**Kick-off: bare frame for a 2.5-inch ducted cinewhoop drone**

Our dealers' customers film indoors and close to people. They want a bare ducted quadcopter frame to fit out with their own motors, electronics, cameras and battery. Plan for 5,000 a year.

What it must take:
- Motors 109 mm apart on the diagonal, as the dealers' flight tunes assume. Each is 18.5 mm across, with four M2 holes on a 9 mm circle, at most 2.5 mm deep, and gives up to 2.9 N of thrust.
- Propellers of 63.5 mm, turning 12 to 16 mm from the motor's mounting face.
- A 30 g action camera, 10.3 × 40 mm in section, tilted by hand from 0 to 40° and kept free of motor vibration.
- A 19 mm square flight camera, tilting 0 to 40° on M2 side screws up to 10 mm from its back.
- A flight controller (M2, 25.5 or 26.5 mm square) and a video transmitter (M2, 20 mm square), in at least 22 mm of height.
- A 75 g battery on 15 mm straps.
- Two 3 mm antenna tubes, a 4 mm video antenna and a 4.4 mm T antenna, all at once.

Targets:
- Bare frame at most 65 g, so that the finished craft stays under 250 g.
- Fits a 175 × 175 × 95 mm case pocket with the action camera up.
- Touches a wall at 1 m/s without a propeller striking anything.
- Survives a flat 1 m drop onto concrete.
- One hand key fits every frame screw, and one broken duct can be replaced as a single spare.
- Built cost at most 18 euros, tooling included.

We have printers, mills, lathes, routers, a laser and small moulding presses. Regular suppliers cover casting, sheet metal, rubber, foam, composites, plating and larger mouldings.

**Design reasoning**

**What the frame has to carry**

At 250 g each arm lifts 0.6 N in a hover, and 2.9 N at full thrust. The camera adds 0.3 N and the battery 0.75 N. Thrust is mild. Bumps, drops and vibration shape the frame.

**1. Propellers below the plate, payload above**

With propellers above the plate, the ducts stand beside the payload. Four 70 mm rings on a 109 mm diagonal leave a free circle of only 54.5 − 35 = 19.5 mm radius, too little for a camera platform and a battery. So the motors hang under the main plate and push. Thrust then presses each motor against its seat, and the deck is free.

The camera could ride on the battery. Even a 25 mm pack would bring it to about 102 mm as it tilts, over the 95 mm pocket. It stands ahead of the battery instead, and peaks at 86 mm.

**2. Four equal ducts**

A single four-ring moulding needs a tool for a part about 150 mm square, and one broken ring scraps it all. Four identical guards need one small mould, which makes 20,000 a year, and each is its own spare.

- The bore is 34.15 mm in radius, which leaves 2.4 mm round the propeller.
- The wall is 0.85 mm. The outlet lip reaches 38 mm, so neighbours 77.1 mm apart clear by 1.1 mm, and a pushed ring bears on the next.
- Three spokes fork into six legs, which hold the thin ring at six places.
- The pad is 2 mm thick. Pad and spoke roots are flat underneath to a radius of 10 mm, so that no step lifts the 18.5 mm motor.

PA6-GF30 gives the thin ring its stiffness.

**3. A main plate aimed at 65 g and 18 euros**

The three plates weigh about 18 g, the main one in glass-epoxy laminate and the other two in phenolic. In aluminium they would weigh about 29 g and take the frame to about 74 g, over the limit. Carbon laminate is far stiffer, but its sheet costs many times as much, and the cost aim rules it out. The main plate is 2.5 mm thick.

An arm is 7.5 mm wide. At its root, 2.9 N × 17.5 mm / 7.8 mm³ = 6.5 MPa. The pierced middle sees about 13 MPa by estimate. Phenolic would be ample for that in flight, but not for a crash, as the check shows.

**4. One foam loop**

A bump on one ring needs 13 mm of foam, as the check shows. A band that thick round each ring would be 96 mm across, and the rings are only 77.1 mm apart. One four-lobed loop runs round all four instead. It stands 10 mm proud of the hard lips and makes the craft 173 mm wide.

**5. The electronics bay**

Four 25 mm posts join the main plate to a 1.5 mm bottom plate. That gives the boards more than their 22 mm, and holds the duct lips 6.5 mm off the floor. The controller hangs from short diagonal slots that take both hole squares, with countersunk heads flush under the battery. The transmitter sits cornerwise on the bottom plate. Foam pads keep the bottom screws off the ground.

**6. A camera platform on rubber**

A camera bolted to the plate would record the motors. A 2 mm plate therefore floats on five hollow silicone dampers, with 6.5 mm between the plates. The camera's centre of mass moves from 31 mm ahead of the craft's middle when upright to 18 mm at 40°. The dampers stand in rows at 11 and 27.5 mm, and their flanges hold the rear ones when upright tips the load forward.

**7. A tilt that holds by friction**

A notched hinge would hold only in steps, and break in a crash. Here three soft TPU lugs on the camera's sleeve are squeezed against two firm PA6 lugs by one M2 screw. With 40 N in the screw, four faces, friction of 0.5 and a 2.2 mm mean radius, it holds about 175 N·mm when freshly tightened. The camera needs 0.3 N × 20 mm = 6 N·mm for each g. A hard knock folds it back.

The sleeve is cut 2% small and grips the camera by stretching.

**8. The flight camera under the platform**

Two TPU brackets on short posts hold it 19 mm apart, so it shares the rubber. They hang through notches in the main plate with at least 1 mm all round, which is the platform's float. At 40° the camera's back is 1.2 mm from the main plate.

**9. Four antennas at the tail**

A three-socket mount grips the rear post under the plate, and a fork above it carries the T antenna. The video antenna rises at 60° and passes the T antenna by 0.4 mm.

**How each piece is made**

- Main, bottom and camera plates: routed, the main plate from glass-epoxy sheet and the other two from phenolic. Inside corners are rounded for the cutter. Glass-epoxy needs carbide cutters and dust extraction.
- Guards: injection moulded with 0.5 to 1° of draft, gated at the thick pad.
- Camera sleeve, two brackets, antenna mount and fork: injection moulded in TPU. Printing 25,000 soft parts a year would cost more machine time than the tools do.
- Antenna mount: its slanted sockets are drilled in a jig, which saves three side cores.
- Hinge base: injection moulded in PA6.
- Dampers: compression moulded in silicone round a core pin that strips out through the foot.
- Posts: turned from 7075-T6 rod and anodised. The long ones are knurled at the top, where the antenna mount grips.
- Bumper and landing pads: die cut from foam sheet.

**Bought parts**

- 29 M2 button screws with locking patch, all with a 1.3 mm hexagon.
- Sixteen nylon nuts, which hold the guards until motors are fitted. The M2 × 6.5 screws pass 4.5 mm of plate and pad, and so enter a motor by 2 mm, where 2.5 mm is allowed. The tolerances of sheet, pad and screw must together keep within the 0.5 mm between.
- One heat-set insert for the hinge.

**Leads**

The frame has no wiring. Motor leads run along each guard's inner spoke. Camera and battery leads drop through a 13 × 14 mm window. Antenna leads leave their mount downward.

**Order of assembly**

1. Screw the long posts to the main plate, with the fork under the rear screw. Push the antenna mount up the rear post.
2. Draw the damper heads through the camera plate with a loop of thread. Add the hinge base, short posts and brackets.
3. Draw the damper feet through the main plate. This comes before the guards, which pass 0.2 mm under the front two.
4. Fit the guards, their screws and nuts, then glue on the bumper.
5. Fit the bottom plate and landing pads.
6. Set the insert in the camera sleeve, and fit the sleeve with the hinge screw.

For service, the flight camera and its brackets come out forward once the hinge base's two screws are undone, with the action camera taken out first. To change a duct, peel off the glued bumper, and remove the bottom plate and four motor screws. The motor's leads pass between the legs, so they are unsoldered first.

**Check against the brief**

- Motors, 109 mm diagonal: met. Thrust of 2.9 N: about 13 MPa by estimate, to be tested.
- Propeller: met, with 2.4 mm at the tip. The bore runs from 11.8 to 16.4 mm below the motor's face.
- Action camera tilt: met, 0 to 40° and on to folded. Its hold, once the soft lugs have crept, and the vibration are to be tested.
- Flight camera: it fits at rest, but isn't shown to stay clear. At 40° it clears the main plate by 1.2 mm and the front rings by 1.1 mm, of which the platform's float can take 1 mm. That leaves 0.1 mm at most, too little for soft mouldings, so the brackets' pivots must move up and forward.
- Boards: met, both patterns and 25 mm of height. A weak spot: the platform overhangs the front two controller screws by about 1 mm, so the buyer may have to free it to fit them. The camera plate needs a notch over each, which isn't in the model yet.
- Battery: met for a pack lying crosswise, with 31 mm between the platform and the antenna fork. There are strap slots for a lengthwise pack too, but a longer one needs the fork off.
- Antennas: all four fit, but the two tubes go in only with the fork off, and pass it by an estimated 0.2 mm. To be tested on first mouldings.
- Mass: about 64 g by estimate, too near the 65 g limit to call met. The glass-epoxy main plate takes 3.4 g more than a phenolic one would, and the 13 mm bumper 5.8 g more than a 5 mm one, at 0.15 g/cm³. A foam of 0.1 g/cm³ would save 3 g. To be weighed.
- Case: met, 173 × 173 × 86 mm at the camera's highest tilt. That leaves about 1 mm a side round the bumper.
- Wall at 1 m/s: to be tested, with little in hand. Two rings alone absorb about 0.6 to 0.7 m/s by estimate, and the foam must take the rest. A harder hit brings the ring onto the propeller, and a propeller that hits its ring can throw pieces at people nearby. That hazard stays open, and a warning of it must go with each frame. One ring takes half as much energy as two, so at worst the rest is 1 − 0.6² / 2 = 82% of a 250 g craft's 125 mJ, or 103 mJ. The ring has then given its 2.4 mm, at 2 × 22.5 mJ / 2.4 mm = 19 N. At that force, foam only 2 mm proud of the lips would take no more than 19 N × 2 mm = 38 mJ. The 13 mm bumper stands 10 mm proud. Its force grows as the contact widens, with a mean of about two thirds of the peak, so it needs 103 mJ / (19 N × 2/3) = 8.1 mm, just over 60% of its thickness. That asks for a soft foam, which yields at about 0.04 MPa. Before release the bumper must pass at 1 m/s on one ring as well as on two.
- Drop of 1 m: to be tested. In phenolic an arm is estimated to crack at about 30 N at the motor, which a 0.5 m drop reaches. The glass-epoxy main plate is about three times as strong and as stiff. An arm of it holds about 90 N, against 30 N × √(2 × 3 × 1.1) = 77 N from 1 m: twice the height, three times the stiffness, and about a tenth more weight at the arm's end than with a 5 mm bumper. A drop test must confirm this before release, and the plate's higher cost must be counted in the 18 euros. The same outline can be cut in carbon if the cost aim is raised.
- Arm stiffness: a weak spot. The arms ring at an estimated 130 to 165 Hz, which the flight controller's filters must handle. The dealers have still to be asked whether their tunes do; if not, the arms must be wider or thicker. In phenolic, with a 5 mm bumper, it would be 80 to 100 Hz.
- One key: met. Single spare duct: each guard is one, but the foam must be peeled off and glued on again, with the work on the leads named above. If the foam tears, a new bumper is needed too, so a glue that lets it go whole has to be found.
- 18 euros: not costed, which must be done, tooling included, before release. Two phenolic plates, one guard mould, moulded soft parts and drilled sockets serve it; the glass-epoxy main plate works against it.

design.py (build123d, millimetres) builds the pieces and their assembly, and ends with product, the parts list, where each made piece names the folder of its shop programs. Its other words: bodies: what moves as one, the first standing still; joins: how the copies of a body hold; joints: a tree, each at 0 in the pose drawn; holds_by: the pair that keeps a setting, or hand, or load; stops: copies that meet at the end of a range; order: each copy with the way it comes from, and how far; show: about six seconds of the product at work; flexes: a piece that bends as the hinge; carries: the load of its use; yearly: how many are made in a year; spec: the ratings, loads, sizes and flows of such a product; tools: tool points with their payload.

FILE: design.py
"""Frame of a 2.5-inch ducted pusher quadcopter, as sold: no motors, boards or cameras. +x is its right, +y its nose."""
from math import atan2, cos, dist, hypot, radians, sin, sqrt, tan

from build123d import *


# ---- Layout
WHEELBASE = 109
MOTOR_XY = WHEELBASE / 2 * cos(radians(45))
MOTOR_PCD = 9  # motor face of 11xx to 14xx outrunners: four M2 on a 9 mm circle
MOTOR_RELIEF_D = 4  # room for the motor's shaft clip
M2, M2_PITCH, M2_CLEAR = 2, 0.4, 2.2
SINK_D = 3.8  # takes a DIN 965 M2 head
POST_REACH, REAR_POST_Y = 22.5, -28
SHORT_POST_X, SHORT_POST_Y = 12.5, 26
DAMPER_X, DAMPER_REAR_Y, DAMPER_FRONT_Y = 22, 11, 27.5
DAMPER_SEAT_D = 5.8  # squeezes a damper's neck; chamfered on both sides

CORNERS = [(-MOTOR_XY, -MOTOR_XY, 45), (MOTOR_XY, -MOTOR_XY, 135), (MOTOR_XY, MOTOR_XY, 225), (-MOTOR_XY, MOTOR_XY, 315)]  # x, y, heading to the middle
MOTORS = [(x, y) for x, y, _ in CORNERS]
MOTOR_SCREWS = [(x + MOTOR_PCD / 2 * cos(radians(a)), y + MOTOR_PCD / 2 * sin(radians(a))) for x, y in MOTORS for a in range(0, 360, 90)]
LONG_POSTS = [(-POST_REACH, 0), (POST_REACH, 0), (0, POST_REACH), (0, REAR_POST_Y)]
SHORT_POSTS = [(-SHORT_POST_X, SHORT_POST_Y), (SHORT_POST_X, SHORT_POST_Y)]
DAMPERS = [(x, DAMPER_REAR_Y) for x in (-DAMPER_X, 0, DAMPER_X)] + [(x, DAMPER_FRONT_Y) for x in (-DAMPER_X, DAMPER_X)]

# ---- Levels, from the floor up
LANDING_T = 2
BOTTOM_T = 1.5
LONG_POST_L = 25
MAIN_T = 2.5
BARREL_H = 6.5
CAMERA_PLATE_T = 2
BASE_T = 2
BAY_Z = LANDING_T + BOTTOM_T
MAIN_Z = BAY_Z + LONG_POST_L
DECK_Z = MAIN_Z + MAIN_T
CAMERA_PLATE_Z = DECK_Z + BARREL_H
PLATFORM_Z = CAMERA_PLATE_Z + CAMERA_PLATE_T

# ---- Main plate
LAMINATE = "phenolic laminate"
MAIN_LAMINATE = "glass-epoxy laminate"  # phenolic arms would crack in a 0.5 m drop
EDGE_BREAK, OUTLINE_R, WINDOW_R = 0.3, 2, 2
ARM_W = 7.5
MOTOR_HUB_R, MOTOR_LOBE_R, LOBE_BLEND = 6.4, 2.8, 3  # an arm's end has a lobe round each screw
TAIL, TAIL_ROOT, REAR_BEAM_X = (5.5, -33.5), (8, -31), 23.5
WAIST_X, WAIST_Y = 20.3, -6.5  # beside the battery
SHOULDER_X, SHOULDER_Y, BROW_Y = 29, 3, 32.5  # round the dampers
NOSE = (7, 25)
NOTCH_X, NOTCH_Y = (8.5, 16.8), 21.5  # the flight camera brackets float in these notches
BOARD_PITCHES = (25.5, 26.5)  # flight controller: M2 on a 25.5 to 26.5 mm square, in short diagonal slots
BOARD_SLOTS = [[(i * pitch / 2, j * pitch / 2) for pitch in BOARD_PITCHES] for i in (-1, 1) for j in (-1, 1)]  # the two ends of each
TIE_X, TIE_Y = 26.3, 6.5
STRAP_SLOT, STRAP_X = (17, 2), (12, 16.8)  # for 15 mm battery straps
SLOT_W = 1.8
CROSS_SLOT_L, CROSS_SLOT_Y = 16, (-21, 4.5, 17)  # for the same straps, over a battery that lies crosswise
TAIL_SLOT_L, TAIL_SLOT_X = 5.5, 4.3
WINDOW, WINDOW_Y = (13, 14), -7.5  # lets the leads through
GUSSET, GUSSET_R = [(13.5, -18), (21.5, -25.7), (7, -28)], 1.4

# ---- Camera plate
CAMERA_PLATE_X, CAMERA_PLATE_Y = 24.3, (14, 30.3)
CAMERA_LOBE_R, CAMERA_BLEND = 4.5, 3
CAMERA_NOTCH_X, CAMERA_NOTCH_Y = 10, 25.5  # the flight camera's top edge swings through this notch

# ---- Bottom plate
BOTTOM_EAR_R, BOTTOM_BOW_R = 3, 60
VIDEO_PITCH = 20  # video transmitter: 20 mm square, M2, set cornerwise
VIDEO_HOLES = [(VIDEO_PITCH / sqrt(2) * cos(radians(a)), VIDEO_PITCH / sqrt(2) * sin(radians(a))) for a in range(0, 360, 90)]
BOTTOM_SLOT_L, BOTTOM_SLOT_Y = 5, -20
BOTTOM_WINDOW = (17, 14)  # cools the transmitter
LANDING_W, LANDING_R, LANDING_GAP = 4, 1, 2.3  # each pad runs from post to post, and stops this far from their screws' axes

# ---- Guard: z = 0 bears on the arm, +x runs along the arm to the middle
GUARD_MATERIAL = "PA6-GF30"  # the glass keeps a bumped ring off its propeller
DRAFT = 1
RING_R, RING_WALL = 35, 0.85  # the bore clears a 63.5 mm propeller by 2.4
RING_TOP, RING_BOTTOM = -13.8, -22
FLARE_TOP = -18.4  # where the ring opens into its bell mouth
LIP_R = 38  # a ring that is pushed aside bears on its neighbour's lip
PAD_R, PAD_BLEND = 8.4, 5
PAD_T, SEAT_R = 2, 10  # the underside is flat this far out: an 18.5 mm motor seats on it, and its leads run off along the inner spoke
SPOKES, SPOKE_W, SPOKE_H = 3, 4.2, 2.4
SPOKE_SLOT, SPOKE_SLOT_X = (9.5, 1.3), 15.2
FORK_X, FORK_R, LEG_W = 36, 11.9, 2  # each spoke forks into two legs round this circle
FORK_BLEND, FOOT_BLEND = 4, 1.2
KNEE_R, ARCH_MID, ARCH_END = 21, (29.3, -4.3), -11.3  # the legs' upper arch
UNDER_KNEE_R, UNDER_MID = 22, (29.3, -6.4)  # and their lower one
LEG_RIB = 0.5  # each leg runs on down the outside of the ring, under the foam
DIP_X, DIP, DIP_RAMP = 16, 1.4, 3  # the inner spoke dips under a damper's foot at its full depth

# ---- Bumper
FOAM_H, FOAM_W, FOAM_DROP = 8, 13, 19.8  # as wide as a 1 m/s bump on one ring needs; the case pocket has room for 13.9
FOAM_GRIP = 0.1  # the loop is cut small, so that it hugs the rings
WAIST_OUT_R, WAIST_IN_R = 2, 15
FOAM_Z = MAIN_Z - FOAM_DROP

# ---- Posts
POST_D, SHORT_POST_L, POST_CHAMFER = 3.5, 8, 0.2
POST_THREAD_L, POST_DRILL_L, TAP_DRILL = 6, 7.5, 1.6
KNURL_L, KNURL_DEPTH = 7, 0.15  # the long posts' diamond knurl covers only their upper end, and its teeth aren't drawn

# ---- Damper
BARREL_D, BARREL_EDGE = 8.8, 1
HEAD_D, HEAD_H, HEAD_EDGE, HEAD_UNDER_EDGE = 8, 1.7, 0.9, 0.4
DAMPER_BORE = 3
NECK_D, FOOT_BORE = 6, 4
FOOT_D, FOOT_TIP_D, FOOT_H, FOOT_LAND = 7.4, 5.2, 1.2, 0.3  # a cone whose tip finds the seat
CHAMBER_D, CHAMBER_WALL, CHAMBER_R = 1.5 * FOOT_BORE, 1, 0.6  # its core strips out through the foot
FLOAT = 3  # degrees that the platform nods each way on its rubber
FLOAT_Y = sum(y for _, y in DAMPERS) / len(DAMPERS)

# ---- Mounts that grip by stretching
MOUNT_MATERIAL = "TPU"  # 95 Shore A; moulded
STRETCH = 0.2  # each bore is this much smaller than what it grips
LEAD_IN, BLEND = 0.3, 0.5

# ---- Action camera hinge
BASE_MATERIAL = "PA6"  # moulded
TILT, TILT_FLIGHT, TILT_FOLDED = 9, 40, 116  # degrees back from upright: as set, the most that is flown, and lying on the deck
PIVOT_Y, PIVOT_H = 21.5, 3.2
PIVOT_Z = PLATFORM_Z + BASE_T + PIVOT_H
PIVOT_BORE = 2.1
BASE_OUTLINE, BASE_R = [(7.5, 17.3), (16.3, 23.5), (16.3, 29.5)], 2
BASE_LUG_X, BASE_LUG_W, BASE_LUG_R, BASE_LUG_FOOT = 4.2, 3, 3.1, 3.6
LUG_R, LUG_CORNER, LUG_BLEND, LUG_GUSSET = 2.8, 1.3, 2, 1
LUG_GAP = 0.1  # each side; the hinge screw squeezes the soft lugs onto the base's, on four faces

# ---- Action camera holder: a sleeve with its origin on the pivot
CAMERA_T, CAMERA_H, CAMERA_STRETCH = 10.3, 40, 0.02  # the sleeve stretches this much round a stripped camera, whose lens stops in the scallop
HOLDER_W, HOLDER_WALL, CUT_R = 20, 1.1, 1.2
HOLDER_BACK = 3.5
HOLDER_FRONT = HOLDER_BACK + round(CAMERA_T * (1 - CAMERA_STRETCH), 1) + 2 * HOLDER_WALL
HOLDER_TOP = round(CAMERA_H * (1 - CAMERA_STRETCH), 1) + 2 * HOLDER_WALL - PIVOT_H
BACK_EDGE_X, BACK_STEP_Z = -5, 7.3
PORT_X, PORT_Z = 4.4, (20.5, 31)
SHUTTER_X, SHUTTER_Y, SHUTTER_Z = 6, 10.5, 34
RIB_H = 0.3  # runs up the back, below the shutter button
LENS_AT, LENS_R = (-15, 27.3), 12
LAMP_AT, LAMP_R = (-4.6, 31.8), 4
BROW_Z = 36.3

# ---- Flight camera brackets: origin on the post, at the camera plate's underside
# They are screwed to the camera off the frame, and come out forward with it once the two base screws are undone.
FPV_W = 19  # micro flight camera: 19 mm wide, tilting 0 to 40 degrees on its own M2 screw at each side, up to 10 mm from its back
BRACKET_FLOOR = 1.4
FPV_PIVOT, CHEEK_R, CHEEK_T, CHEEK_TOP = (14, -8), 2.5, 2, 2

# ---- Antennas: both holders are fitted, and the two tubes, the video antenna and the T antenna all clear them and each other
TUBE_D, VIDEO_STEM_D, T_ANTENNA_D = 3, 4, 4.4

# ---- Antenna mount: origin on the rear post, at the main plate's underside
MOUNT_H, MOUNT_R, MOUNT_FRONT, MOUNT_L = 10, 4.2, 3.4, 12.4
MOUNT_TAIL_W, MOUNT_CORNER, MOUNT_SLOPE = 7.8, 2.8, (6, 4.5)
MOUNT_RELIEF_D = 4.2  # below the post's knurl, which alone is gripped
VIDEO_SOCKET, VIDEO_RISE, VIDEO_SOCKET_D = (0, -10, -0.9), 60, 5.8
TUBE_SOCKET, TUBE_SOCKET_D = (8.5, -6.7, -2.2), 4.8
TUBE_RISE, TUBE_SWEEP = 30, 20
SOCKET_L, TUBE_DEPTH, WIRE_DEPTH = 7, 5, 9
WIRE_D, WAY, WAY_Y, WAY_H = 1.6, (5.2, 7.8), -7.2, 5.3  # the antenna leads leave downward

# ---- Antenna fork: origin on the rear post, at the main plate's top
HUB, HUB_H, HUB_EDGE, HUB_SEAT, HUB_SINK_D = (10, 6.4), 3.8, 1, 3, 4
BLADE_ROOT, BLADE_T, BLADE_H = (3.8, -0.8), 1.8, 4.4
EYE_X, EYE_Y = 16.4, -19.8
EYE_D, EYE_T = 8.8, 3.8  # the two eyes carry the T antenna

# ---- Fasteners
SCREW_HEAD_D, SCREW_HEAD_H, SCREW_RIM, SCREW_CROWN_D, KEY_AF = 3.5, 1.1, 0.25, 1.8, 1.3  # ISO 7380 form, M2
FLANGE_D, FLANGE_T = 4.7, 0.4  # the hinge screw's collar spreads its load on the lug
TIP_CHAMFER = 0.2
BRACKET_SCREW, SHORT_SCREW, MID_SCREW, HINGE_SCREW = 4, 6, 8, 20
MOTOR_SCREW = 6.5  # goes 2 into a motor's base, and stops short of its windings
NUT_AF, NUT_H = 4, 2
PRESS_NUT_D, PRESS_NUT_T = 5.4, 1.6
PRESS_HOLE_D, PRESS_KNURL_D, PRESS_SHANK_L = 3.2, 3.6, 3  # M2 heat-set insert
PRESS_BITE = 0.06  # its shank is drawn at the root of the knurl

NEAR = 0.01
UP = (Align.CENTER, Align.CENTER, Align.MIN)
DOWN = (Align.CENTER, Align.CENTER, Align.MAX)


def mirrored(half):
    """A whole outline from the points of its right half."""
    return [*half, *[(-x, y) for x, y in reversed(half)]]


def corners_near(sketch, points):
    return [v for v in sketch.vertices() if any(dist((v.X, v.Y), p) < NEAR for p in points)]


def sharp_corners(sketch):
    """Vertices at which the outline kinks."""
    ends = [(edge @ t, edge % t) for edge in sketch.edges() for t in (0, 1)]

    def kinks(vertex):
        a, b = (way for point, way in ends if (point - Vector(vertex)).length < NEAR)
        return a.cross(b).length > NEAR

    return [vertex for vertex in sketch.vertices() if kinks(vertex)]


def main_plate_outline():
    side = ARM_W / sqrt(2)  # an arm's edges lie this far above and below its diagonal
    root = MOTOR_XY - side / 2
    half = [TAIL, TAIL_ROOT, (REAR_BEAM_X, -REAR_BEAM_X - side), (root, -root - side), (root + side, -root),
            (WAIST_X, side - WAIST_X), (WAIST_X, WAIST_Y), (SHOULDER_X, SHOULDER_Y), (SHOULDER_X, SHOULDER_X - side),
            (root + side, root), (root, root + side), (BROW_Y - side, BROW_Y), (NOTCH_X[1], BROW_Y),
            (NOTCH_X[1], NOTCH_Y), (NOTCH_X[0], NOTCH_Y), NOSE]
    with BuildSketch() as outline:
        Polygon(*mirrored(half), align=None)
        fillet(corners_near(outline, mirrored([p for p in half if p[0] <= SHOULDER_X])), OUTLINE_R)
        with Locations(*MOTORS):
            Circle(MOTOR_HUB_R)
        with Locations(*MOTOR_SCREWS):
            Circle(MOTOR_LOBE_R)
        fillet(sharp_corners(outline), LOBE_BLEND)
    return outline.sketch


def main_plate_windows():
    with BuildSketch() as windows:
        with Locations((0, WINDOW_Y)):
            RectangleRounded(*WINDOW, WINDOW_R)
        with Locations(*[(s * x, 0) for x in STRAP_X for s in (-1, 1)]):
            SlotOverall(*STRAP_SLOT, rotation=90)
        with Locations(*[(0, y) for y in CROSS_SLOT_Y]):
            SlotOverall(CROSS_SLOT_L, SLOT_W)
        with Locations((-TAIL_SLOT_X, REAR_POST_Y), (TAIL_SLOT_X, REAR_POST_Y)):
            SlotOverall(TAIL_SLOT_L, SLOT_W, rotation=90)
        for s in (-1, 1):
            corners = [(s * x, y) for x, y in GUSSET]
            Polygon(*corners[::-s], align=None)
            fillet(corners_near(windows, corners), GUSSET_R)
    return windows.sketch


def board_slots():
    with BuildSketch() as slots:
        for inner, outer in BOARD_SLOTS:
            SlotCenterPoint((Vector(inner) + Vector(outer)) / 2, outer, M2_CLEAR)
    return slots.sketch


MAIN_HOLES = {M2_CLEAR: MOTOR_SCREWS + LONG_POSTS + mirrored([(TIE_X, TIE_Y)]), MOTOR_RELIEF_D: MOTORS}


def make_main_plate():
    with BuildPart() as plate:
        extrude(main_plate_outline(), MAIN_T)
        with Locations(*DAMPERS):
            Hole(DAMPER_SEAT_D / 2)
        chamfer(plate.faces().filter_by(Plane.XY).edges(), EDGE_BREAK)
        extrude(main_plate_windows(), MAIN_T, dir=(0, 0, 1), mode=Mode.SUBTRACT)
        with Locations((0, 0, MAIN_T)):
            for d, places in MAIN_HOLES.items():
                with Locations(*places):
                    Hole(d / 2)
        extrude(board_slots(), MAIN_T, dir=(0, 0, 1), mode=Mode.SUBTRACT)
        chamfer(plate.edges(Select.LAST).group_by(Axis.Z)[-1], (SINK_D - M2_CLEAR) / 2)
    return plate.part


def camera_plate_outline():
    with BuildSketch() as outline:
        with Locations((0, sum(CAMERA_PLATE_Y) / 2)):
            Rectangle(2 * CAMERA_PLATE_X, CAMERA_PLATE_Y[1] - CAMERA_PLATE_Y[0])
        with Locations(*DAMPERS):
            Circle(CAMERA_LOBE_R)
        fillet(sharp_corners(outline), CAMERA_BLEND)
        with Locations((0, CAMERA_NOTCH_Y)):
            Rectangle(2 * CAMERA_NOTCH_X, CAMERA_PLATE_Y[1], align=(Align.CENTER, Align.MIN), mode=Mode.SUBTRACT)
        fillet(sharp_corners(outline), OUTLINE_R)
    return outline.sketch


def make_camera_plate():
    with BuildPart() as plate:
        extrude(camera_plate_outline(), CAMERA_PLATE_T)
        with Locations(*DAMPERS):
            Hole(DAMPER_SEAT_D / 2)
        chamfer(plate.faces().filter_by(Plane.XY).edges(), EDGE_BREAK)
        with Locations(*SHORT_POSTS):
            Hole(M2_CLEAR / 2)
    return plate.part


def hollow_between(a, b, reach):
    """The point that lies reach from both a and b, on the right of the way from a to b."""
    a, b = Vector(a), Vector(b)
    along = (b - a).normalized()
    return (a + b) / 2 + Vector(along.Y, -along.X) * sqrt(reach**2 - (b - a).length ** 2 / 4)


def lobed_outline(centres, lobe_r, hollow_r):
    """Round lobes about the centres, taken anticlockwise, joined by hollow tangent arcs."""
    hollows = [hollow_between(a, b, lobe_r + hollow_r) for a, b in zip(centres, [*centres[1:], centres[0]])]
    touch = lambda centre, hollow: Vector(centre) + (hollow - Vector(centre)).normalized() * lobe_r
    with BuildSketch() as outline:
        with BuildLine():
            for k, centre in enumerate(centres):
                tip = Vector(centre) + Vector(centre).normalized() * lobe_r
                ThreePointArc(touch(centre, hollows[k - 1]), tip, touch(centre, hollows[k]))
                RadiusArc(touch(centre, hollows[k]), touch(centres[(k + 1) % len(centres)], hollows[k]), hollow_r)
        make_face()
    return outline.sketch


def bottom_plate_outline():
    return lobed_outline(sorted(LONG_POSTS, key=lambda p: atan2(p[1], p[0])), BOTTOM_EAR_R, BOTTOM_BOW_R)


def bottom_plate_windows():
    with BuildSketch() as windows:
        RectangleRounded(*BOTTOM_WINDOW, WINDOW_R)
        with Locations((0, BOTTOM_SLOT_Y)):
            SlotOverall(BOTTOM_SLOT_L, SLOT_W)
    return windows.sketch


BOTTOM_HOLES = {M2_CLEAR: LONG_POSTS + VIDEO_HOLES}


def make_bottom_plate():
    with BuildPart() as plate:
        extrude(bottom_plate_outline(), BOTTOM_T, dir=(0, 0, 1))
        extrude(bottom_plate_windows(), BOTTOM_T, mode=Mode.SUBTRACT)
        with Locations(*BOTTOM_HOLES[M2_CLEAR]):
            Hole(M2_CLEAR / 2)
        with Locations(Plane.XY.rotated((180, 0, 0))):
            with Locations(*VIDEO_HOLES):
                CounterSinkHole(M2_CLEAR / 2, SINK_D / 2, counter_sink_angle=90)  # heads lie flush underneath
    return plate.part


def make_landing_pad():
    """The right pad: a chevron along the lines between the posts, so that a landing goes into them."""
    end, inner, drop = POST_REACH - LANDING_GAP, POST_REACH - LANDING_W * sqrt(2), LANDING_W * sqrt(2)
    half = [(end, LANDING_GAP), (LANDING_GAP, end), (LANDING_GAP, end - drop)]
    with BuildPart() as pad:
        with BuildSketch() as outline:
            Polygon(*half, (inner, 0), *[(x, -y) for x, y in reversed(half)], align=None)
            fillet(outline.vertices(), LANDING_R)
        extrude(amount=LANDING_T)
    return pad.part


SLOPE = tan(radians(DRAFT))
BORE_R = RING_R - RING_WALL
FLARE_IN = BORE_R + (RING_TOP - FLARE_TOP) * SLOPE
FLARE_R = FLARE_TOP - RING_BOTTOM


def guard_inlet():
    """The room under the pad and the spokes, down to the ring's top, for the motor and the air."""
    with BuildPart() as inlet:
        with BuildSketch(Plane.XZ):
            with BuildLine():
                Polyline((BORE_R, RING_TOP), (0, RING_TOP), (0, -PAD_T), (SEAT_R, -PAD_T), (UNDER_KNEE_R, -SPOKE_H))
                ThreePointArc((UNDER_KNEE_R, -SPOKE_H), UNDER_MID, (BORE_R, RING_TOP))
            make_face()
        revolve(axis=Axis.Z)
        extrude(spoke_dip(-PAD_T, DIP_X - DIP_RAMP / 2), FORK_R, both=True, mode=Mode.SUBTRACT)
    return inlet.part


def spoke_dip(level, foot_x):
    """Side view of all above a face of the inner spoke, which ramps down from its level to foot_x."""
    with BuildSketch(Plane.XZ) as side:
        foot = (foot_x, level - DIP)
        Polygon((foot_x - 2 * DIP_RAMP, level + DIP), foot, (FORK_X, level - DIP), (FORK_X, level + DIP), align=None)
        fillet(corners_near(side, [foot]), FOOT_BLEND)
    return side.sketch


def guard_throat():
    """Half section of the duct: a drafted bore for the propeller that flares at the outlet."""
    flare, mouth = (FLARE_IN, FLARE_TOP), (FLARE_IN + FLARE_R, RING_BOTTOM)
    with BuildSketch(Plane.XZ) as section:
        with BuildLine():
            Polyline(mouth, (0, RING_BOTTOM), (0, RING_TOP), (BORE_R, RING_TOP), flare)
            RadiusArc(flare, mouth, -FLARE_R)
        make_face()
    return section.sketch


def guard_dome():
    """Half section of the outer form of the level spokes and their arched legs."""
    shoulder = (RING_R + LEG_RIB - (ARCH_END - RING_TOP) * SLOPE, ARCH_END)
    with BuildSketch(Plane.XZ) as section:
        with BuildLine():
            Polyline(shoulder, (RING_R + LEG_RIB + (RING_TOP - RING_BOTTOM) * SLOPE, RING_BOTTOM), (0, RING_BOTTOM), (0, 0), (KNEE_R, 0))
            ThreePointArc((KNEE_R, 0), ARCH_MID, shoulder)
        make_face()
    return section.sketch


def guard_ring():
    """Half section of the outer form of the ring and its lip, with room above for the blends at the legs' feet."""
    top, lip_z = RING_TOP + FOOT_BLEND, RING_BOTTOM + RING_WALL
    flare, lip = (FLARE_IN + RING_WALL, FLARE_TOP), (FLARE_IN + FLARE_R, lip_z)
    with BuildSketch(Plane.XZ) as section:
        with BuildLine():
            Polyline(lip, (LIP_R - RING_WALL * SLOPE, lip_z), (LIP_R, RING_BOTTOM), (0, RING_BOTTOM), (0, top), (RING_R - FOOT_BLEND * SLOPE, top), flare)
            RadiusArc(flare, lip, RING_WALL - FLARE_R)
        make_face()
    return section.sketch


def guard_spider():
    """Plan of the pad and its three forked spokes."""
    with BuildSketch() as spider:
        with PolarLocations(FORK_X, SPOKES):
            Circle(FORK_R + LEG_W)
        with PolarLocations(0, SPOKES):
            Rectangle(FORK_X, SPOKE_W, align=(Align.MIN, Align.CENTER))
        Circle(PAD_R)
        fillet([v for v in sharp_corners(spider) if hypot(v.X, v.Y) < 1.1 * PAD_R], PAD_BLEND)
        fillet(sharp_corners(spider), FORK_BLEND)
    return spider.sketch


def make_guard():
    with BuildPart() as spokes:
        extrude(guard_spider(), -RING_BOTTOM, dir=(0, 0, -1), taper=-DRAFT / 2)
        with PolarLocations(FORK_X, SPOKES):
            Cone(FORK_R + RING_BOTTOM * SLOPE / 2, FORK_R, -RING_BOTTOM, align=DOWN, mode=Mode.SUBTRACT)
    # The ring, blended at its top into the legs
    with BuildPart() as ring:
        add(spokes.part)
        with Locations((0, 0, RING_TOP)):
            Cylinder(2 * RING_R, -RING_BOTTOM, align=DOWN)
        fillet(ring.edges().filter_by_position(Axis.Z, RING_TOP - NEAR, RING_TOP + NEAR).sort_by(SortBy.LENGTH)[:-1], FOOT_BLEND)
        revolve(guard_ring(), Axis.Z, mode=Mode.INTERSECT)
    with BuildPart() as guard:
        revolve(guard_dome(), Axis.Z)
        add(spokes.part, mode=Mode.INTERSECT)
        add(ring.part)
        add(guard_inlet(), mode=Mode.SUBTRACT)
        revolve(guard_throat(), Axis.Z, mode=Mode.SUBTRACT)
        with BuildSketch():
            with PolarLocations(SPOKE_SLOT_X, SPOKES - 1, start_angle=360 / SPOKES, angular_range=360 - 360 / SPOKES):
                SlotOverall(*SPOKE_SLOT)
        extrude(amount=-2 * PAD_T, taper=DRAFT / 2, mode=Mode.SUBTRACT)
        extrude(spoke_dip(0, DIP_X), FORK_R, both=True, mode=Mode.SUBTRACT)
        Hole(MOTOR_RELIEF_D / 2)
        with PolarLocations(MOTOR_PCD / 2, 4, start_angle=45):
            Hole(M2_CLEAR / 2)
    return guard.part


def bumper_outlines():
    return lobed_outline(MOTORS, RING_R + FOAM_W, WAIST_OUT_R), lobed_outline(MOTORS, RING_R - FOAM_GRIP, WAIST_IN_R + FOAM_GRIP)


def make_bumper():
    outer, inner = bumper_outlines()
    with BuildPart() as bumper:
        extrude(outer, FOAM_H, dir=(0, 0, 1))
        extrude(inner, FOAM_H, dir=(0, 0, 1), mode=Mode.SUBTRACT)
    return bumper.part


def make_long_post():
    with BuildPart() as post:
        Cylinder(POST_D / 2, LONG_POST_L, align=UP)
        chamfer(post.edges().filter_by(GeomType.CIRCLE), POST_CHAMFER)
        with Locations(Plane.XY.offset(LONG_POST_L), Plane.XY.rotated((180, 0, 0))):
            Hole(M2 / 2, POST_THREAD_L)
            Hole(TAP_DRILL / 2, POST_DRILL_L)
    return post.part


def make_short_post():
    with BuildPart() as post:
        Cylinder(POST_D / 2, SHORT_POST_L, align=UP)
        chamfer(post.edges().filter_by(GeomType.CIRCLE), POST_CHAMFER)
        Hole(M2 / 2)
    return post.part


DAMPER_TOP, DAMPER_FOOT = BARREL_H + CAMERA_PLATE_T + HEAD_H, -MAIN_T - FOOT_H


def damper_outside():
    """Half section: foot, neck, barrel, neck and head."""
    neck, head_z = NECK_D / 2, BARREL_H + CAMERA_PLATE_T
    with BuildSketch(Plane.XZ) as section:
        Polygon((0, DAMPER_FOOT), (FOOT_TIP_D / 2, DAMPER_FOOT), (FOOT_D / 2, -MAIN_T - FOOT_LAND), (FOOT_D / 2, -MAIN_T), (neck, -MAIN_T), (neck, 0),
                (BARREL_D / 2, 0), (BARREL_D / 2, BARREL_H), (neck, BARREL_H), (neck, head_z), (HEAD_D / 2, head_z), (HEAD_D / 2, DAMPER_TOP), (0, DAMPER_TOP), align=None)
        fillet(corners_near(section, [(BARREL_D / 2, 0), (BARREL_D / 2, BARREL_H)]), BARREL_EDGE)
        fillet(corners_near(section, [(HEAD_D / 2, DAMPER_TOP)]), HEAD_EDGE)
        fillet(corners_near(section, [(HEAD_D / 2, head_z)]), HEAD_UNDER_EDGE)
    return section.sketch


def damper_inside():
    """Half section of the bore and of the chamber that makes the barrel soft."""
    bore, foot, chamber = DAMPER_BORE / 2, FOOT_BORE / 2, [(CHAMBER_D / 2, CHAMBER_WALL), (CHAMBER_D / 2, BARREL_H - CHAMBER_WALL)]
    with BuildSketch(Plane.XZ) as section:
        Polygon((0, DAMPER_FOOT), (foot, DAMPER_FOOT), (foot, CHAMBER_WALL), *chamber, (bore, BARREL_H - CHAMBER_WALL), (bore, DAMPER_TOP), (0, DAMPER_TOP), align=None)
        fillet(corners_near(section, chamber), CHAMBER_R)
    return section.sketch


def make_damper():
    with BuildPart() as damper:
        revolve(damper_outside(), Axis.Z)
        revolve(damper_inside(), Axis.Z, mode=Mode.SUBTRACT)
    return damper.part


def make_hinge_base():
    pivot = (PIVOT_Y, BASE_T + PIVOT_H)
    with BuildPart() as base:
        with BuildSketch() as outline:
            Polygon(*mirrored(BASE_OUTLINE), align=None)
            fillet(outline.vertices(), BASE_R)
        extrude(amount=BASE_T, taper=DRAFT)
        fillet(base.faces().sort_by(Axis.Z)[-1].edges(), BLEND)
        with BuildSketch(Plane.YZ.offset(-BASE_LUG_X), Plane.YZ.offset(BASE_LUG_X)):
            with Locations(pivot):
                Circle(BASE_LUG_R)
            Polygon((PIVOT_Y - BASE_LUG_FOOT, BASE_T), (PIVOT_Y + BASE_LUG_R + PIVOT_H * SLOPE, BASE_T),
                    (PIVOT_Y + BASE_LUG_R, pivot[1]), (PIVOT_Y - BASE_LUG_R, pivot[1]), align=None)
            with Locations(pivot):
                Circle(PIVOT_BORE / 2, mode=Mode.SUBTRACT)
        extrude(amount=BASE_LUG_W / 2, both=True)
        with Locations(*SHORT_POSTS):
            Hole(M2_CLEAR / 2)
    return base.part


def sleeve_section(inset):
    """Side view of the holder's sleeve, inset from its outside."""
    with BuildSketch(Plane.YZ) as section:
        with Locations(((HOLDER_BACK + HOLDER_FRONT) / 2, (HOLDER_TOP - PIVOT_H) / 2)):
            Rectangle(HOLDER_FRONT - HOLDER_BACK - 2 * inset, HOLDER_TOP + PIVOT_H - 2 * inset)
        if inset < HOLDER_WALL:
            fillet(section.vertices(), HOLDER_WALL - inset)
    return section.sketch


def make_camera_holder():
    half = HOLDER_W / 2
    with BuildPart() as holder:
        # Sleeve
        extrude(sleeve_section(0), half, both=True)
        extrude(sleeve_section(HOLDER_WALL), half, both=True, mode=Mode.SUBTRACT)
        # Back: open toward the camera's power plug, and over its shutter button
        with BuildSketch(Plane.XZ):
            ceiling = HOLDER_TOP - HOLDER_WALL
            Polygon((-HOLDER_W, BACK_STEP_Z), (BACK_EDGE_X, BACK_STEP_Z), (BACK_EDGE_X, PORT_Z[0]), (PORT_X, PORT_Z[0]), (PORT_X, PORT_Z[1]),
                    (BACK_EDGE_X, PORT_Z[1]), (BACK_EDGE_X, ceiling), (-HOLDER_W, ceiling), align=None)
            with Locations((SHUTTER_X, SHUTTER_Z)):
                Rectangle(half, half, align=(Align.MIN, Align.MIN))
        extrude(amount=-SHUTTER_Y, mode=Mode.SUBTRACT)
        # Front: scallops round the lens and the lamp, under a brow
        with BuildSketch(Plane.XZ.offset(-SHUTTER_Y)):
            for at, radius in ((LENS_AT, LENS_R), (LAMP_AT, LAMP_R)):
                with Locations(Location((*at, 0), (0, 0, 180))):
                    Circle(radius)
            with Locations((0, BROW_Z)):
                Rectangle(4 * HOLDER_W, HOLDER_W, align=(Align.CENTER, Align.MIN), mode=Mode.SUBTRACT)
        extrude(amount=-HOLDER_FRONT, mode=Mode.SUBTRACT)
        fillet(holder.edges().filter_by(Axis.Y).filter_by_position(Axis.Z, BACK_STEP_Z - NEAR, SHUTTER_Z + NEAR), CUT_R)
        # Rib
        with Locations((SHUTTER_X, HOLDER_BACK, 0)):
            Box(half - SHUTTER_X, RIB_H, SHUTTER_Z - CUT_R, align=(Align.MIN, Align.MAX, Align.MIN))
        # Three gusseted lugs, with the nut's seat in the left one
        with BuildSketch(Plane.YZ) as lug:
            root, corners = HOLDER_BACK + HOLDER_WALL / 2, [(-LUG_CORNER, LUG_R), (-LUG_R, LUG_CORNER), (-LUG_R, -LUG_CORNER), (-LUG_CORNER, -LUG_R)]
            gusset = [(root, LUG_R + LUG_GUSSET), (HOLDER_BACK, LUG_R + LUG_GUSSET), (HOLDER_BACK - LUG_GUSSET, LUG_R)]
            Polygon((root, -LUG_R), *gusset, *corners, align=None)
            fillet(corners_near(lug, [*corners, gusset[2]]), LUG_BLEND)
            Circle(PIVOT_BORE / 2, mode=Mode.SUBTRACT)
        extrude(amount=half, both=True)
        with Locations((-BASE_LUG_X, HOLDER_BACK), (BASE_LUG_X, HOLDER_BACK)):
            Box(BASE_LUG_W + 2 * LUG_GAP, 4 * LUG_R, 4 * LUG_R, align=(Align.CENTER, Align.MAX, Align.CENTER), mode=Mode.SUBTRACT)
        with Locations(Plane.ZY.offset(half)):
            Hole(PRESS_HOLE_D / 2, PRESS_SHANK_L + TIP_CHAMFER)
    return holder.part


def make_right_bracket():
    reach, depth = SHORT_POST_X - FPV_W / 2, SHORT_POST_L + BRACKET_FLOOR
    with BuildPart() as bracket:
        Cylinder(reach, depth, align=DOWN)
        with BuildSketch(Plane.YZ.offset(-reach)):
            with Locations(FPV_PIVOT):
                Circle(CHEEK_R)
            y, z = FPV_PIVOT
            brow = Vector(FPV_PIVOT) + Vector(CHEEK_R, 0).rotate(Axis.Z, 65)
            Polygon((0, 0), (0, -depth), (reach, -depth), (y, z - CHEEK_R), brow, (CHEEK_TOP, 0), align=None)
            with Locations(FPV_PIVOT):
                Circle(PIVOT_BORE / 2, mode=Mode.SUBTRACT)
        extrude(amount=CHEEK_T)
        CounterSinkHole((POST_D - STRETCH) / 2, POST_D / 2 + LEAD_IN, SHORT_POST_L, counter_sink_angle=90)
        Hole(M2_CLEAR / 2)
    return bracket.part


def make_left_bracket():
    with BuildPart() as bracket:
        add(mirror(make_right_bracket(), Plane.YZ, mode=Mode.PRIVATE))
    return bracket.part


def socket_mouth(at, rise, heading):
    """The plane of a socket's mouth; its z looks out along the antenna."""
    return Plane(at, z_dir=(cos(radians(rise)) * cos(radians(heading)), cos(radians(rise)) * sin(radians(heading)), sin(radians(rise))))


VIDEO_MOUTH = socket_mouth(VIDEO_SOCKET, VIDEO_RISE, -90)
TUBE_MOUTHS = [socket_mouth(TUBE_SOCKET, TUBE_RISE, -TUBE_SWEEP), socket_mouth((-TUBE_SOCKET[0], *TUBE_SOCKET[1:]), TUBE_RISE, 180 + TUBE_SWEEP)]


def mount_plan():
    with BuildSketch() as plan:
        Polygon(*mirrored([(MOUNT_TAIL_W / 2, -MOUNT_L), (MOUNT_R, MOUNT_FRONT)]), align=None)
        fillet(plan.vertices(), MOUNT_CORNER)
    return plan.sketch


def mount_slope():
    """Side view of what is cut off the mount's tail, round the video antenna's socket."""
    run, fall = MOUNT_SLOPE
    with BuildSketch(Plane.YZ) as side:
        Polygon((-run - MOUNT_L, -2 * fall), (run - MOUNT_L, 0), (-run - MOUNT_L, 0), align=None)
    return side.sketch


def mount_way():
    """The pocket from below into which the three sockets open."""
    with BuildPart() as way:
        for z in (0, WAY_H):
            with BuildSketch(Plane((0, WAY_Y, z - MOUNT_H))):
                RectangleRounded(WAY[0] - 2 * z * SLOPE, WAY[1] - 2 * z * SLOPE, CUT_R - z * SLOPE)
        loft()
    return way.part


def mount_blank():
    """The antenna mount before its three sockets are bored."""
    with BuildPart() as blank:
        extrude(mount_plan(), MOUNT_H, dir=(0, 0, -1), taper=DRAFT)
        extrude(mount_slope(), MOUNT_R, both=True, mode=Mode.SUBTRACT)
        with Locations(VIDEO_MOUTH):
            Cylinder(VIDEO_SOCKET_D / 2, SOCKET_L, align=DOWN)
        with Locations(*TUBE_MOUTHS):
            Cylinder(TUBE_SOCKET_D / 2, SOCKET_L, align=DOWN)
        add(mount_way(), mode=Mode.SUBTRACT)
        CounterSinkHole((POST_D - STRETCH) / 2, POST_D / 2 + LEAD_IN, counter_sink_angle=90)
        with Locations((0, 0, -KNURL_L)):
            Cylinder(MOUNT_RELIEF_D / 2, MOUNT_H, align=DOWN, mode=Mode.SUBTRACT)
    return blank.part


def make_antenna_mount():
    video_r, tube_r = (VIDEO_STEM_D - STRETCH) / 2, (TUBE_D - STRETCH) / 2
    with BuildPart() as mount:
        add(mount_blank())
        with Locations(VIDEO_MOUTH):
            CounterSinkHole(video_r, video_r + LEAD_IN, SOCKET_L, counter_sink_angle=90)
        with Locations(*TUBE_MOUTHS):
            CounterSinkHole(tube_r, tube_r + LEAD_IN, TUBE_DEPTH, counter_sink_angle=90)
            Hole(WIRE_D / 2, WIRE_DEPTH)
    return mount.part


def make_antenna_fork():
    root, tip = Vector(BLADE_ROOT), Vector(EYE_X + EYE_T / 2, EYE_Y + EYE_D / 2 - BLADE_T / 2)
    across = (tip - root).normalized().rotate(Axis.Z, 90) * BLADE_T / 2
    with BuildPart() as fork:
        # Right eye and blade
        with BuildSketch(Plane.YZ.offset(EYE_X)):
            with Locations((EYE_Y, BLADE_H)):
                Circle(EYE_D / 2)
                Rectangle(EYE_D / 2, BLADE_H, align=(Align.MIN, Align.MAX))
        extrude(amount=EYE_T)
        with Locations(Plane.YZ.offset(EYE_X + EYE_T)):
            with Locations((EYE_Y, BLADE_H)):
                Hole((T_ANTENNA_D - STRETCH) / 2)
        chamfer(fork.faces().filter_by(Plane.YZ).edges(), LEAD_IN)
        with BuildSketch():
            Polygon(root - across, tip - across, tip + across, root + across, align=None)
        extrude(amount=BLADE_H, taper=DRAFT)
        mirror(about=Plane.YZ)
        # Hub
        with BuildPart() as hub:
            with BuildSketch():
                RectangleRounded(*HUB, OUTLINE_R)
            extrude(amount=HUB_H, taper=DRAFT)
            fillet(hub.faces().sort_by(Axis.Z)[-1].edges(), HUB_EDGE)
        with Locations((0, 0, HUB_H)):
            CounterBoreHole(M2_CLEAR / 2, HUB_SINK_D / 2, HUB_H - HUB_SEAT)
    return fork.part


def button_screw(length, flange=0):
    top = flange + SCREW_HEAD_H
    rim, crown = (SCREW_HEAD_D / 2, flange + SCREW_RIM), (SCREW_CROWN_D / 2, top)
    with BuildPart() as screw:
        with BuildSketch(Plane.XZ):
            with BuildLine():
                Polyline(crown, (0, top), (0, -length), (M2 / 2 - TIP_CHAMFER, -length), (M2 / 2, TIP_CHAMFER - length), (M2 / 2, 0), (SCREW_HEAD_D / 2, 0), rim)
                RadiusArc(rim, crown, -SCREW_HEAD_D / 2)
            make_face()
        revolve(axis=Axis.Z)
        if flange:
            Cylinder(FLANGE_D / 2, flange, align=UP)
        with BuildSketch(Plane.XY.offset(top)):
            RegularPolygon(KEY_AF / 2, 6, major_radius=False)
        extrude(amount=SCREW_RIM - SCREW_HEAD_H, mode=Mode.SUBTRACT)
    return screw.part


def make_motor_screw():
    return button_screw(MOTOR_SCREW)


def make_bracket_screw():
    return button_screw(BRACKET_SCREW)


def make_short_screw():
    return button_screw(SHORT_SCREW)


def make_mid_screw():
    return button_screw(MID_SCREW)


def make_hinge_screw():
    return button_screw(HINGE_SCREW, FLANGE_T)


def make_nylon_nut():
    with BuildPart() as nut:
        with BuildSketch():
            RegularPolygon(NUT_AF / 2, 6, major_radius=False)
            Circle(M2 / 2, mode=Mode.SUBTRACT)
        extrude(amount=NUT_H)
    return nut.part


def make_press_nut():
    with BuildPart() as nut:
        Cylinder(PRESS_NUT_D / 2, PRESS_NUT_T, align=UP)
        chamfer(nut.edges().filter_by(GeomType.CIRCLE), TIP_CHAMFER)
        Cylinder((PRESS_HOLE_D + PRESS_BITE) / 2, PRESS_SHANK_L, align=DOWN)
        Hole(M2 / 2)
    return nut.part

if __name__ == "__main__":
    guard, damper, long_post, short_post, landing_pad = make_guard(), make_damper(), make_long_post(), make_short_post(), make_landing_pad()
    bracket_screw, short_screw, motor_screw, mid_screw, nylon_nut = make_bracket_screw(), make_short_screw(), make_motor_screw(), make_mid_screw(), make_nylon_nut()
    pivot = Location((0, PIVOT_Y, PIVOT_Z), (TILT, 0, 0))
    upward = (180, 0, 0)
    assembly = Compound(children=[
        Location((0, 0, MAIN_Z)) * make_main_plate(),  # Main plate-1
        *[Location((x, y, MAIN_Z), (0, 0, heading)) * guard for x, y, heading in CORNERS],  # Guard
        *[Location((x, y, DECK_Z)) * motor_screw for x, y in MOTOR_SCREWS],  # Motor screw
        *[Location((x, y, MAIN_Z - PAD_T - NUT_H), (0, 0, 90 * k + 30)) * nylon_nut for k, (x, y) in enumerate(MOTOR_SCREWS)],  # Nylon nut
        Location((0, 0, FOAM_Z)) * make_bumper(),  # Bumper-1
        *[Location((x, y, BAY_Z)) * long_post for x, y in LONG_POSTS],  # Long post
        *[Location((x, y, DECK_Z)) * short_screw for x, y in LONG_POSTS[:3]],  # Top screw
        Location((0, REAR_POST_Y, MAIN_Z)) * make_antenna_mount(),  # Antenna mount-1
        Location((0, REAR_POST_Y, DECK_Z)) * make_antenna_fork(),  # Antenna fork-1
        Location((0, REAR_POST_Y, DECK_Z + HUB_SEAT)) * mid_screw,  # Fork screw-1
        Location((0, 0, LANDING_T)) * make_bottom_plate(),  # Bottom plate-1
        *[Location((x, y, LANDING_T), upward) * short_screw for x, y in LONG_POSTS],  # Bottom screw
        *[Location((0, 0, 0), (0, 0, turn)) * landing_pad for turn in (0, 180)],  # Landing pad
        *[Location((x, y, DECK_Z)) * damper for x, y in DAMPERS],  # Damper
        Location((0, 0, CAMERA_PLATE_Z)) * make_camera_plate(),  # Camera plate-1
        Location((0, 0, PLATFORM_Z)) * make_hinge_base(),  # Hinge base-1
        *[Location((x, y, PLATFORM_Z + BASE_T)) * mid_screw for x, y in SHORT_POSTS],  # Base screw
        *[Location((x, y, CAMERA_PLATE_Z - SHORT_POST_L)) * short_post for x, y in SHORT_POSTS],  # Short post
        Location((*SHORT_POSTS[0], CAMERA_PLATE_Z)) * make_left_bracket(),  # Left bracket-1
        Location((*SHORT_POSTS[1], CAMERA_PLATE_Z)) * make_right_bracket(),  # Right bracket-1
        *[Location((x, y, CAMERA_PLATE_Z - SHORT_POST_L - BRACKET_FLOOR), upward) * bracket_screw for x, y in SHORT_POSTS],  # Bracket screw
        pivot * make_camera_holder(),  # Camera holder-1
        pivot * Location((-HOLDER_W / 2, 0, 0), (0, -90, 0)) * make_press_nut(),  # Press nut-1
        pivot * Location((HOLDER_W / 2, 0, 0), (0, 90, 0)) * make_hinge_screw(),  # Hinge screw-1
    ])


def copies(name, count):
    return [f"{name}-{k + 1}" for k in range(count)]


def m2_thread(male, z0, z1):
    return {"male": male, "d": M2, "pitch": M2_PITCH, "from": [0, 0, z0], "to": [0, 0, z1]}


def screw_entry(length, head="button head"):
    return {"bought": f"{head} socket screw M2x{length:g}, with locking patch", "material": "steel", "finish": "nickel", "threads": [m2_thread(True, 0, -length)]}


def plate_entry(folder, material=LAMINATE):
    return {"folder": folder, "material": material, "finish": "#2a2b2f plastic"}


def mount_entry(folder, material=MOUNT_MATERIAL):
    return {"folder": folder, "material": material, "finish": "#202126 plastic"}


ABOVE, BELOW = [0, 0, 1], [0, 0, -1]
CAMERA_AT = list(Vector(0, PIVOT_Y, PIVOT_Z) + Vector(0, (HOLDER_BACK + HOLDER_FRONT) / 2, (HOLDER_TOP - PIVOT_H) / 2).rotate(Axis.X, TILT))
product = {
    "name": "Ducted cinewhoop drone frame, 2.5 inch, 109 mm",
    "yearly": 5000,
    "pieces": {
        "Main plate": plate_entry("main_plate", MAIN_LAMINATE),
        "Bottom plate": plate_entry("bottom_plate"),
        "Camera plate": plate_entry("camera_plate"),
        "Guard": {"folder": "guard", "material": GUARD_MATERIAL, "finish": "#2b2c33 plastic"},
        "Bumper": {"folder": "bumper", "material": "foam", "finish": "black foam"},
        "Landing pad": {"folder": "landing_pad", "material": "foam", "finish": "black foam"},
        "Long post": {"folder": "long_post", "material": "aluminium 7075-T6", "finish": "black anodised",
                      "threads": [m2_thread(False, 0, POST_THREAD_L), m2_thread(False, LONG_POST_L, LONG_POST_L - POST_THREAD_L)]},
        "Short post": {"folder": "short_post", "material": "aluminium 7075-T6", "finish": "black anodised", "threads": [m2_thread(False, 0, SHORT_POST_L)]},
        "Damper": {"folder": "damper", "material": "silicone", "finish": "black rubber"},
        "Hinge base": mount_entry("hinge_base", BASE_MATERIAL),
        "Camera holder": mount_entry("camera_holder"),
        "Left bracket": mount_entry("left_bracket"),
        "Right bracket": mount_entry("right_bracket"),
        "Antenna mount": mount_entry("antenna_mount"),
        "Antenna fork": mount_entry("antenna_fork"),
        "Motor screw": screw_entry(MOTOR_SCREW),
        **{name: screw_entry(SHORT_SCREW) for name in ("Top screw", "Bottom screw")},
        "Bracket screw": screw_entry(BRACKET_SCREW),
        **{name: screw_entry(MID_SCREW) for name in ("Base screw", "Fork screw")},
        "Hinge screw": screw_entry(HINGE_SCREW, "flanged button head"),
        "Nylon nut": {"bought": "nylon hexagon nut M2, 2 mm tall", "material": "PA6", "finish": "black plastic", "threads": [m2_thread(False, 0, NUT_H)]},
        "Press nut": {"bought": f"flanged heat-set insert M2, knurl {PRESS_KNURL_D}", "material": "brass", "finish": "nickel",
                      "threads": [m2_thread(False, PRESS_NUT_T, -PRESS_SHANK_L)]},
    },
    "bodies": {"frame": ["Main plate-1"],
               "platform": ["Camera plate-1", "Hinge base-1", "Left bracket-1", "Right bracket-1", *copies("Short post", 2), *copies("Base screw", 2), *copies("Bracket screw", 2)],
               "holder": ["Camera holder-1", "Press nut-1", "Hinge screw-1"]},
    "joins": [
        *[["Bumper-1", guard_copy, "glue"] for guard_copy in copies("Guard", 4)],
        *[[pad, "Bottom plate-1", "glue"] for pad in copies("Landing pad", 2)],
        *[[rubber, plate, "snap"] for rubber in copies("Damper", 5) for plate in ("Main plate-1", "Camera plate-1")],
        ["Antenna mount-1", "Long post-4", "press"],  # onto the knurl, up to the main plate
        ["Press nut-1", "Camera holder-1", "press"],  # pushed in hot, so that the plastic flows round its knurl
    ],
    "joints": [{"name": "platform float", "type": "hinge", "on": "frame", "moves": "platform", "at": [0, FLOAT_Y, DECK_Z + BARREL_H / 2], "axis": [1, 0, 0],
                "range": [-FLOAT, FLOAT], "flexes": "Damper-2"},
               {"name": "camera tilt", "type": "hinge", "on": "platform", "moves": "holder", "at": [0, PIVOT_Y, PIVOT_Z], "axis": [1, 0, 0],
                "range": [-TILT, TILT_FOLDED - TILT], "holds_by": ["Camera holder-1", "Hinge base-1"]}],
    "stops": [{"joint": "camera tilt", "at": -TILT, "between": ["Camera holder-1", "Hinge base-1"]},
              {"joint": "camera tilt", "at": TILT_FOLDED - TILT, "between": ["Camera holder-1", "Main plate-1"]}],
    "order": [
        {"put": ["Main plate-1"]},
        {"put": copies("Long post", 4), "from": BELOW, "travel": 10},
        {"put": copies("Top screw", 3), "from": ABOVE, "travel": 15},
        {"put": ["Antenna fork-1"], "from": ABOVE, "travel": 15},
        {"put": ["Fork screw-1"], "from": ABOVE, "travel": 15},
        {"put": ["Antenna mount-1"], "from": BELOW, "travel": 30},
        {"group": "platform", "steps": [
            {"put": ["Camera plate-1"]},
            *[{"put": [rubber], "from": BELOW, "travel": 20} for rubber in copies("Damper", 5)],  # a loop of thread round its neck draws the head through the seat
            {"put": ["Hinge base-1"], "from": ABOVE, "travel": 10},
            {"put": copies("Short post", 2), "from": BELOW, "travel": 10},
            {"put": copies("Base screw", 2), "from": ABOVE, "travel": 15},
            {"put": ["Left bracket-1", "Right bracket-1"], "from": BELOW, "travel": 15},
            {"put": copies("Bracket screw", 2), "from": BELOW, "travel": 15}]},
        {"put": ["@platform"], "from": ABOVE, "travel": 25},  # each foot is drawn through from below in the same way, before the guards cover the front two
        {"put": copies("Guard", 4), "from": BELOW, "travel": 30},
        {"put": copies("Motor screw", 16), "from": ABOVE, "travel": 15},
        {"put": copies("Nylon nut", 16), "from": BELOW, "travel": 30},
        {"put": ["Bumper-1"], "from": ABOVE, "travel": 45},
        {"put": ["Bottom plate-1"], "from": BELOW, "travel": 15},
        {"put": copies("Bottom screw", 4), "from": BELOW, "travel": 15},
        {"put": copies("Landing pad", 2), "from": BELOW, "travel": 10},
        {"group": "holder", "steps": [{"put": ["Camera holder-1"]}, {"put": ["Press nut-1"], "from": [-1, 0, 0], "travel": 10}]},
        {"put": ["@holder"], "from": ABOVE, "travel": 20},
        {"put": ["Hinge screw-1"], "from": [1, 0, 0], "travel": 25},
    ],
    # The pilot sets the holder's tilt by hand, and tightens the hinge screw.
    "show": [{"move": {"camera tilt": -TILT}, "seconds": 1}, {"move": {"camera tilt": TILT_FLIGHT - TILT}, "seconds": 2}, {"move": {"camera tilt": 0}, "seconds": 1.5},
             *[{"move": {"platform float": nod}, "seconds": 0.4} for nod in (FLOAT, -FLOAT, FLOAT / 2, 0)]],
    "tools": [{"on": "Camera holder-1", "at": CAMERA_AT, "payload_kg": 0.03}],
    "carries": [{"on": ["Camera holder-1"], "newtons": 0.3}, {"on": ["Main plate-1"], "newtons": 0.75}],  # action camera, battery
    "spec": {"grams": 64, "size": [173, 173, 85],
             "mates": [*[["Main plate-1", f"holes {pitch}"] for pitch in BOARD_PITCHES], ["Bottom plate-1", f"holes {VIDEO_PITCH}"], ["Guard-1", f"PCD {MOTOR_PCD}"]],
             "loads": [{"on": "Main plate-1", "newtons": 2.9, "way": ABOVE, "at": [x, y, MAIN_Z]} for x, y in MOTORS]},  # a 1404 motor's full thrust, with a margin
}
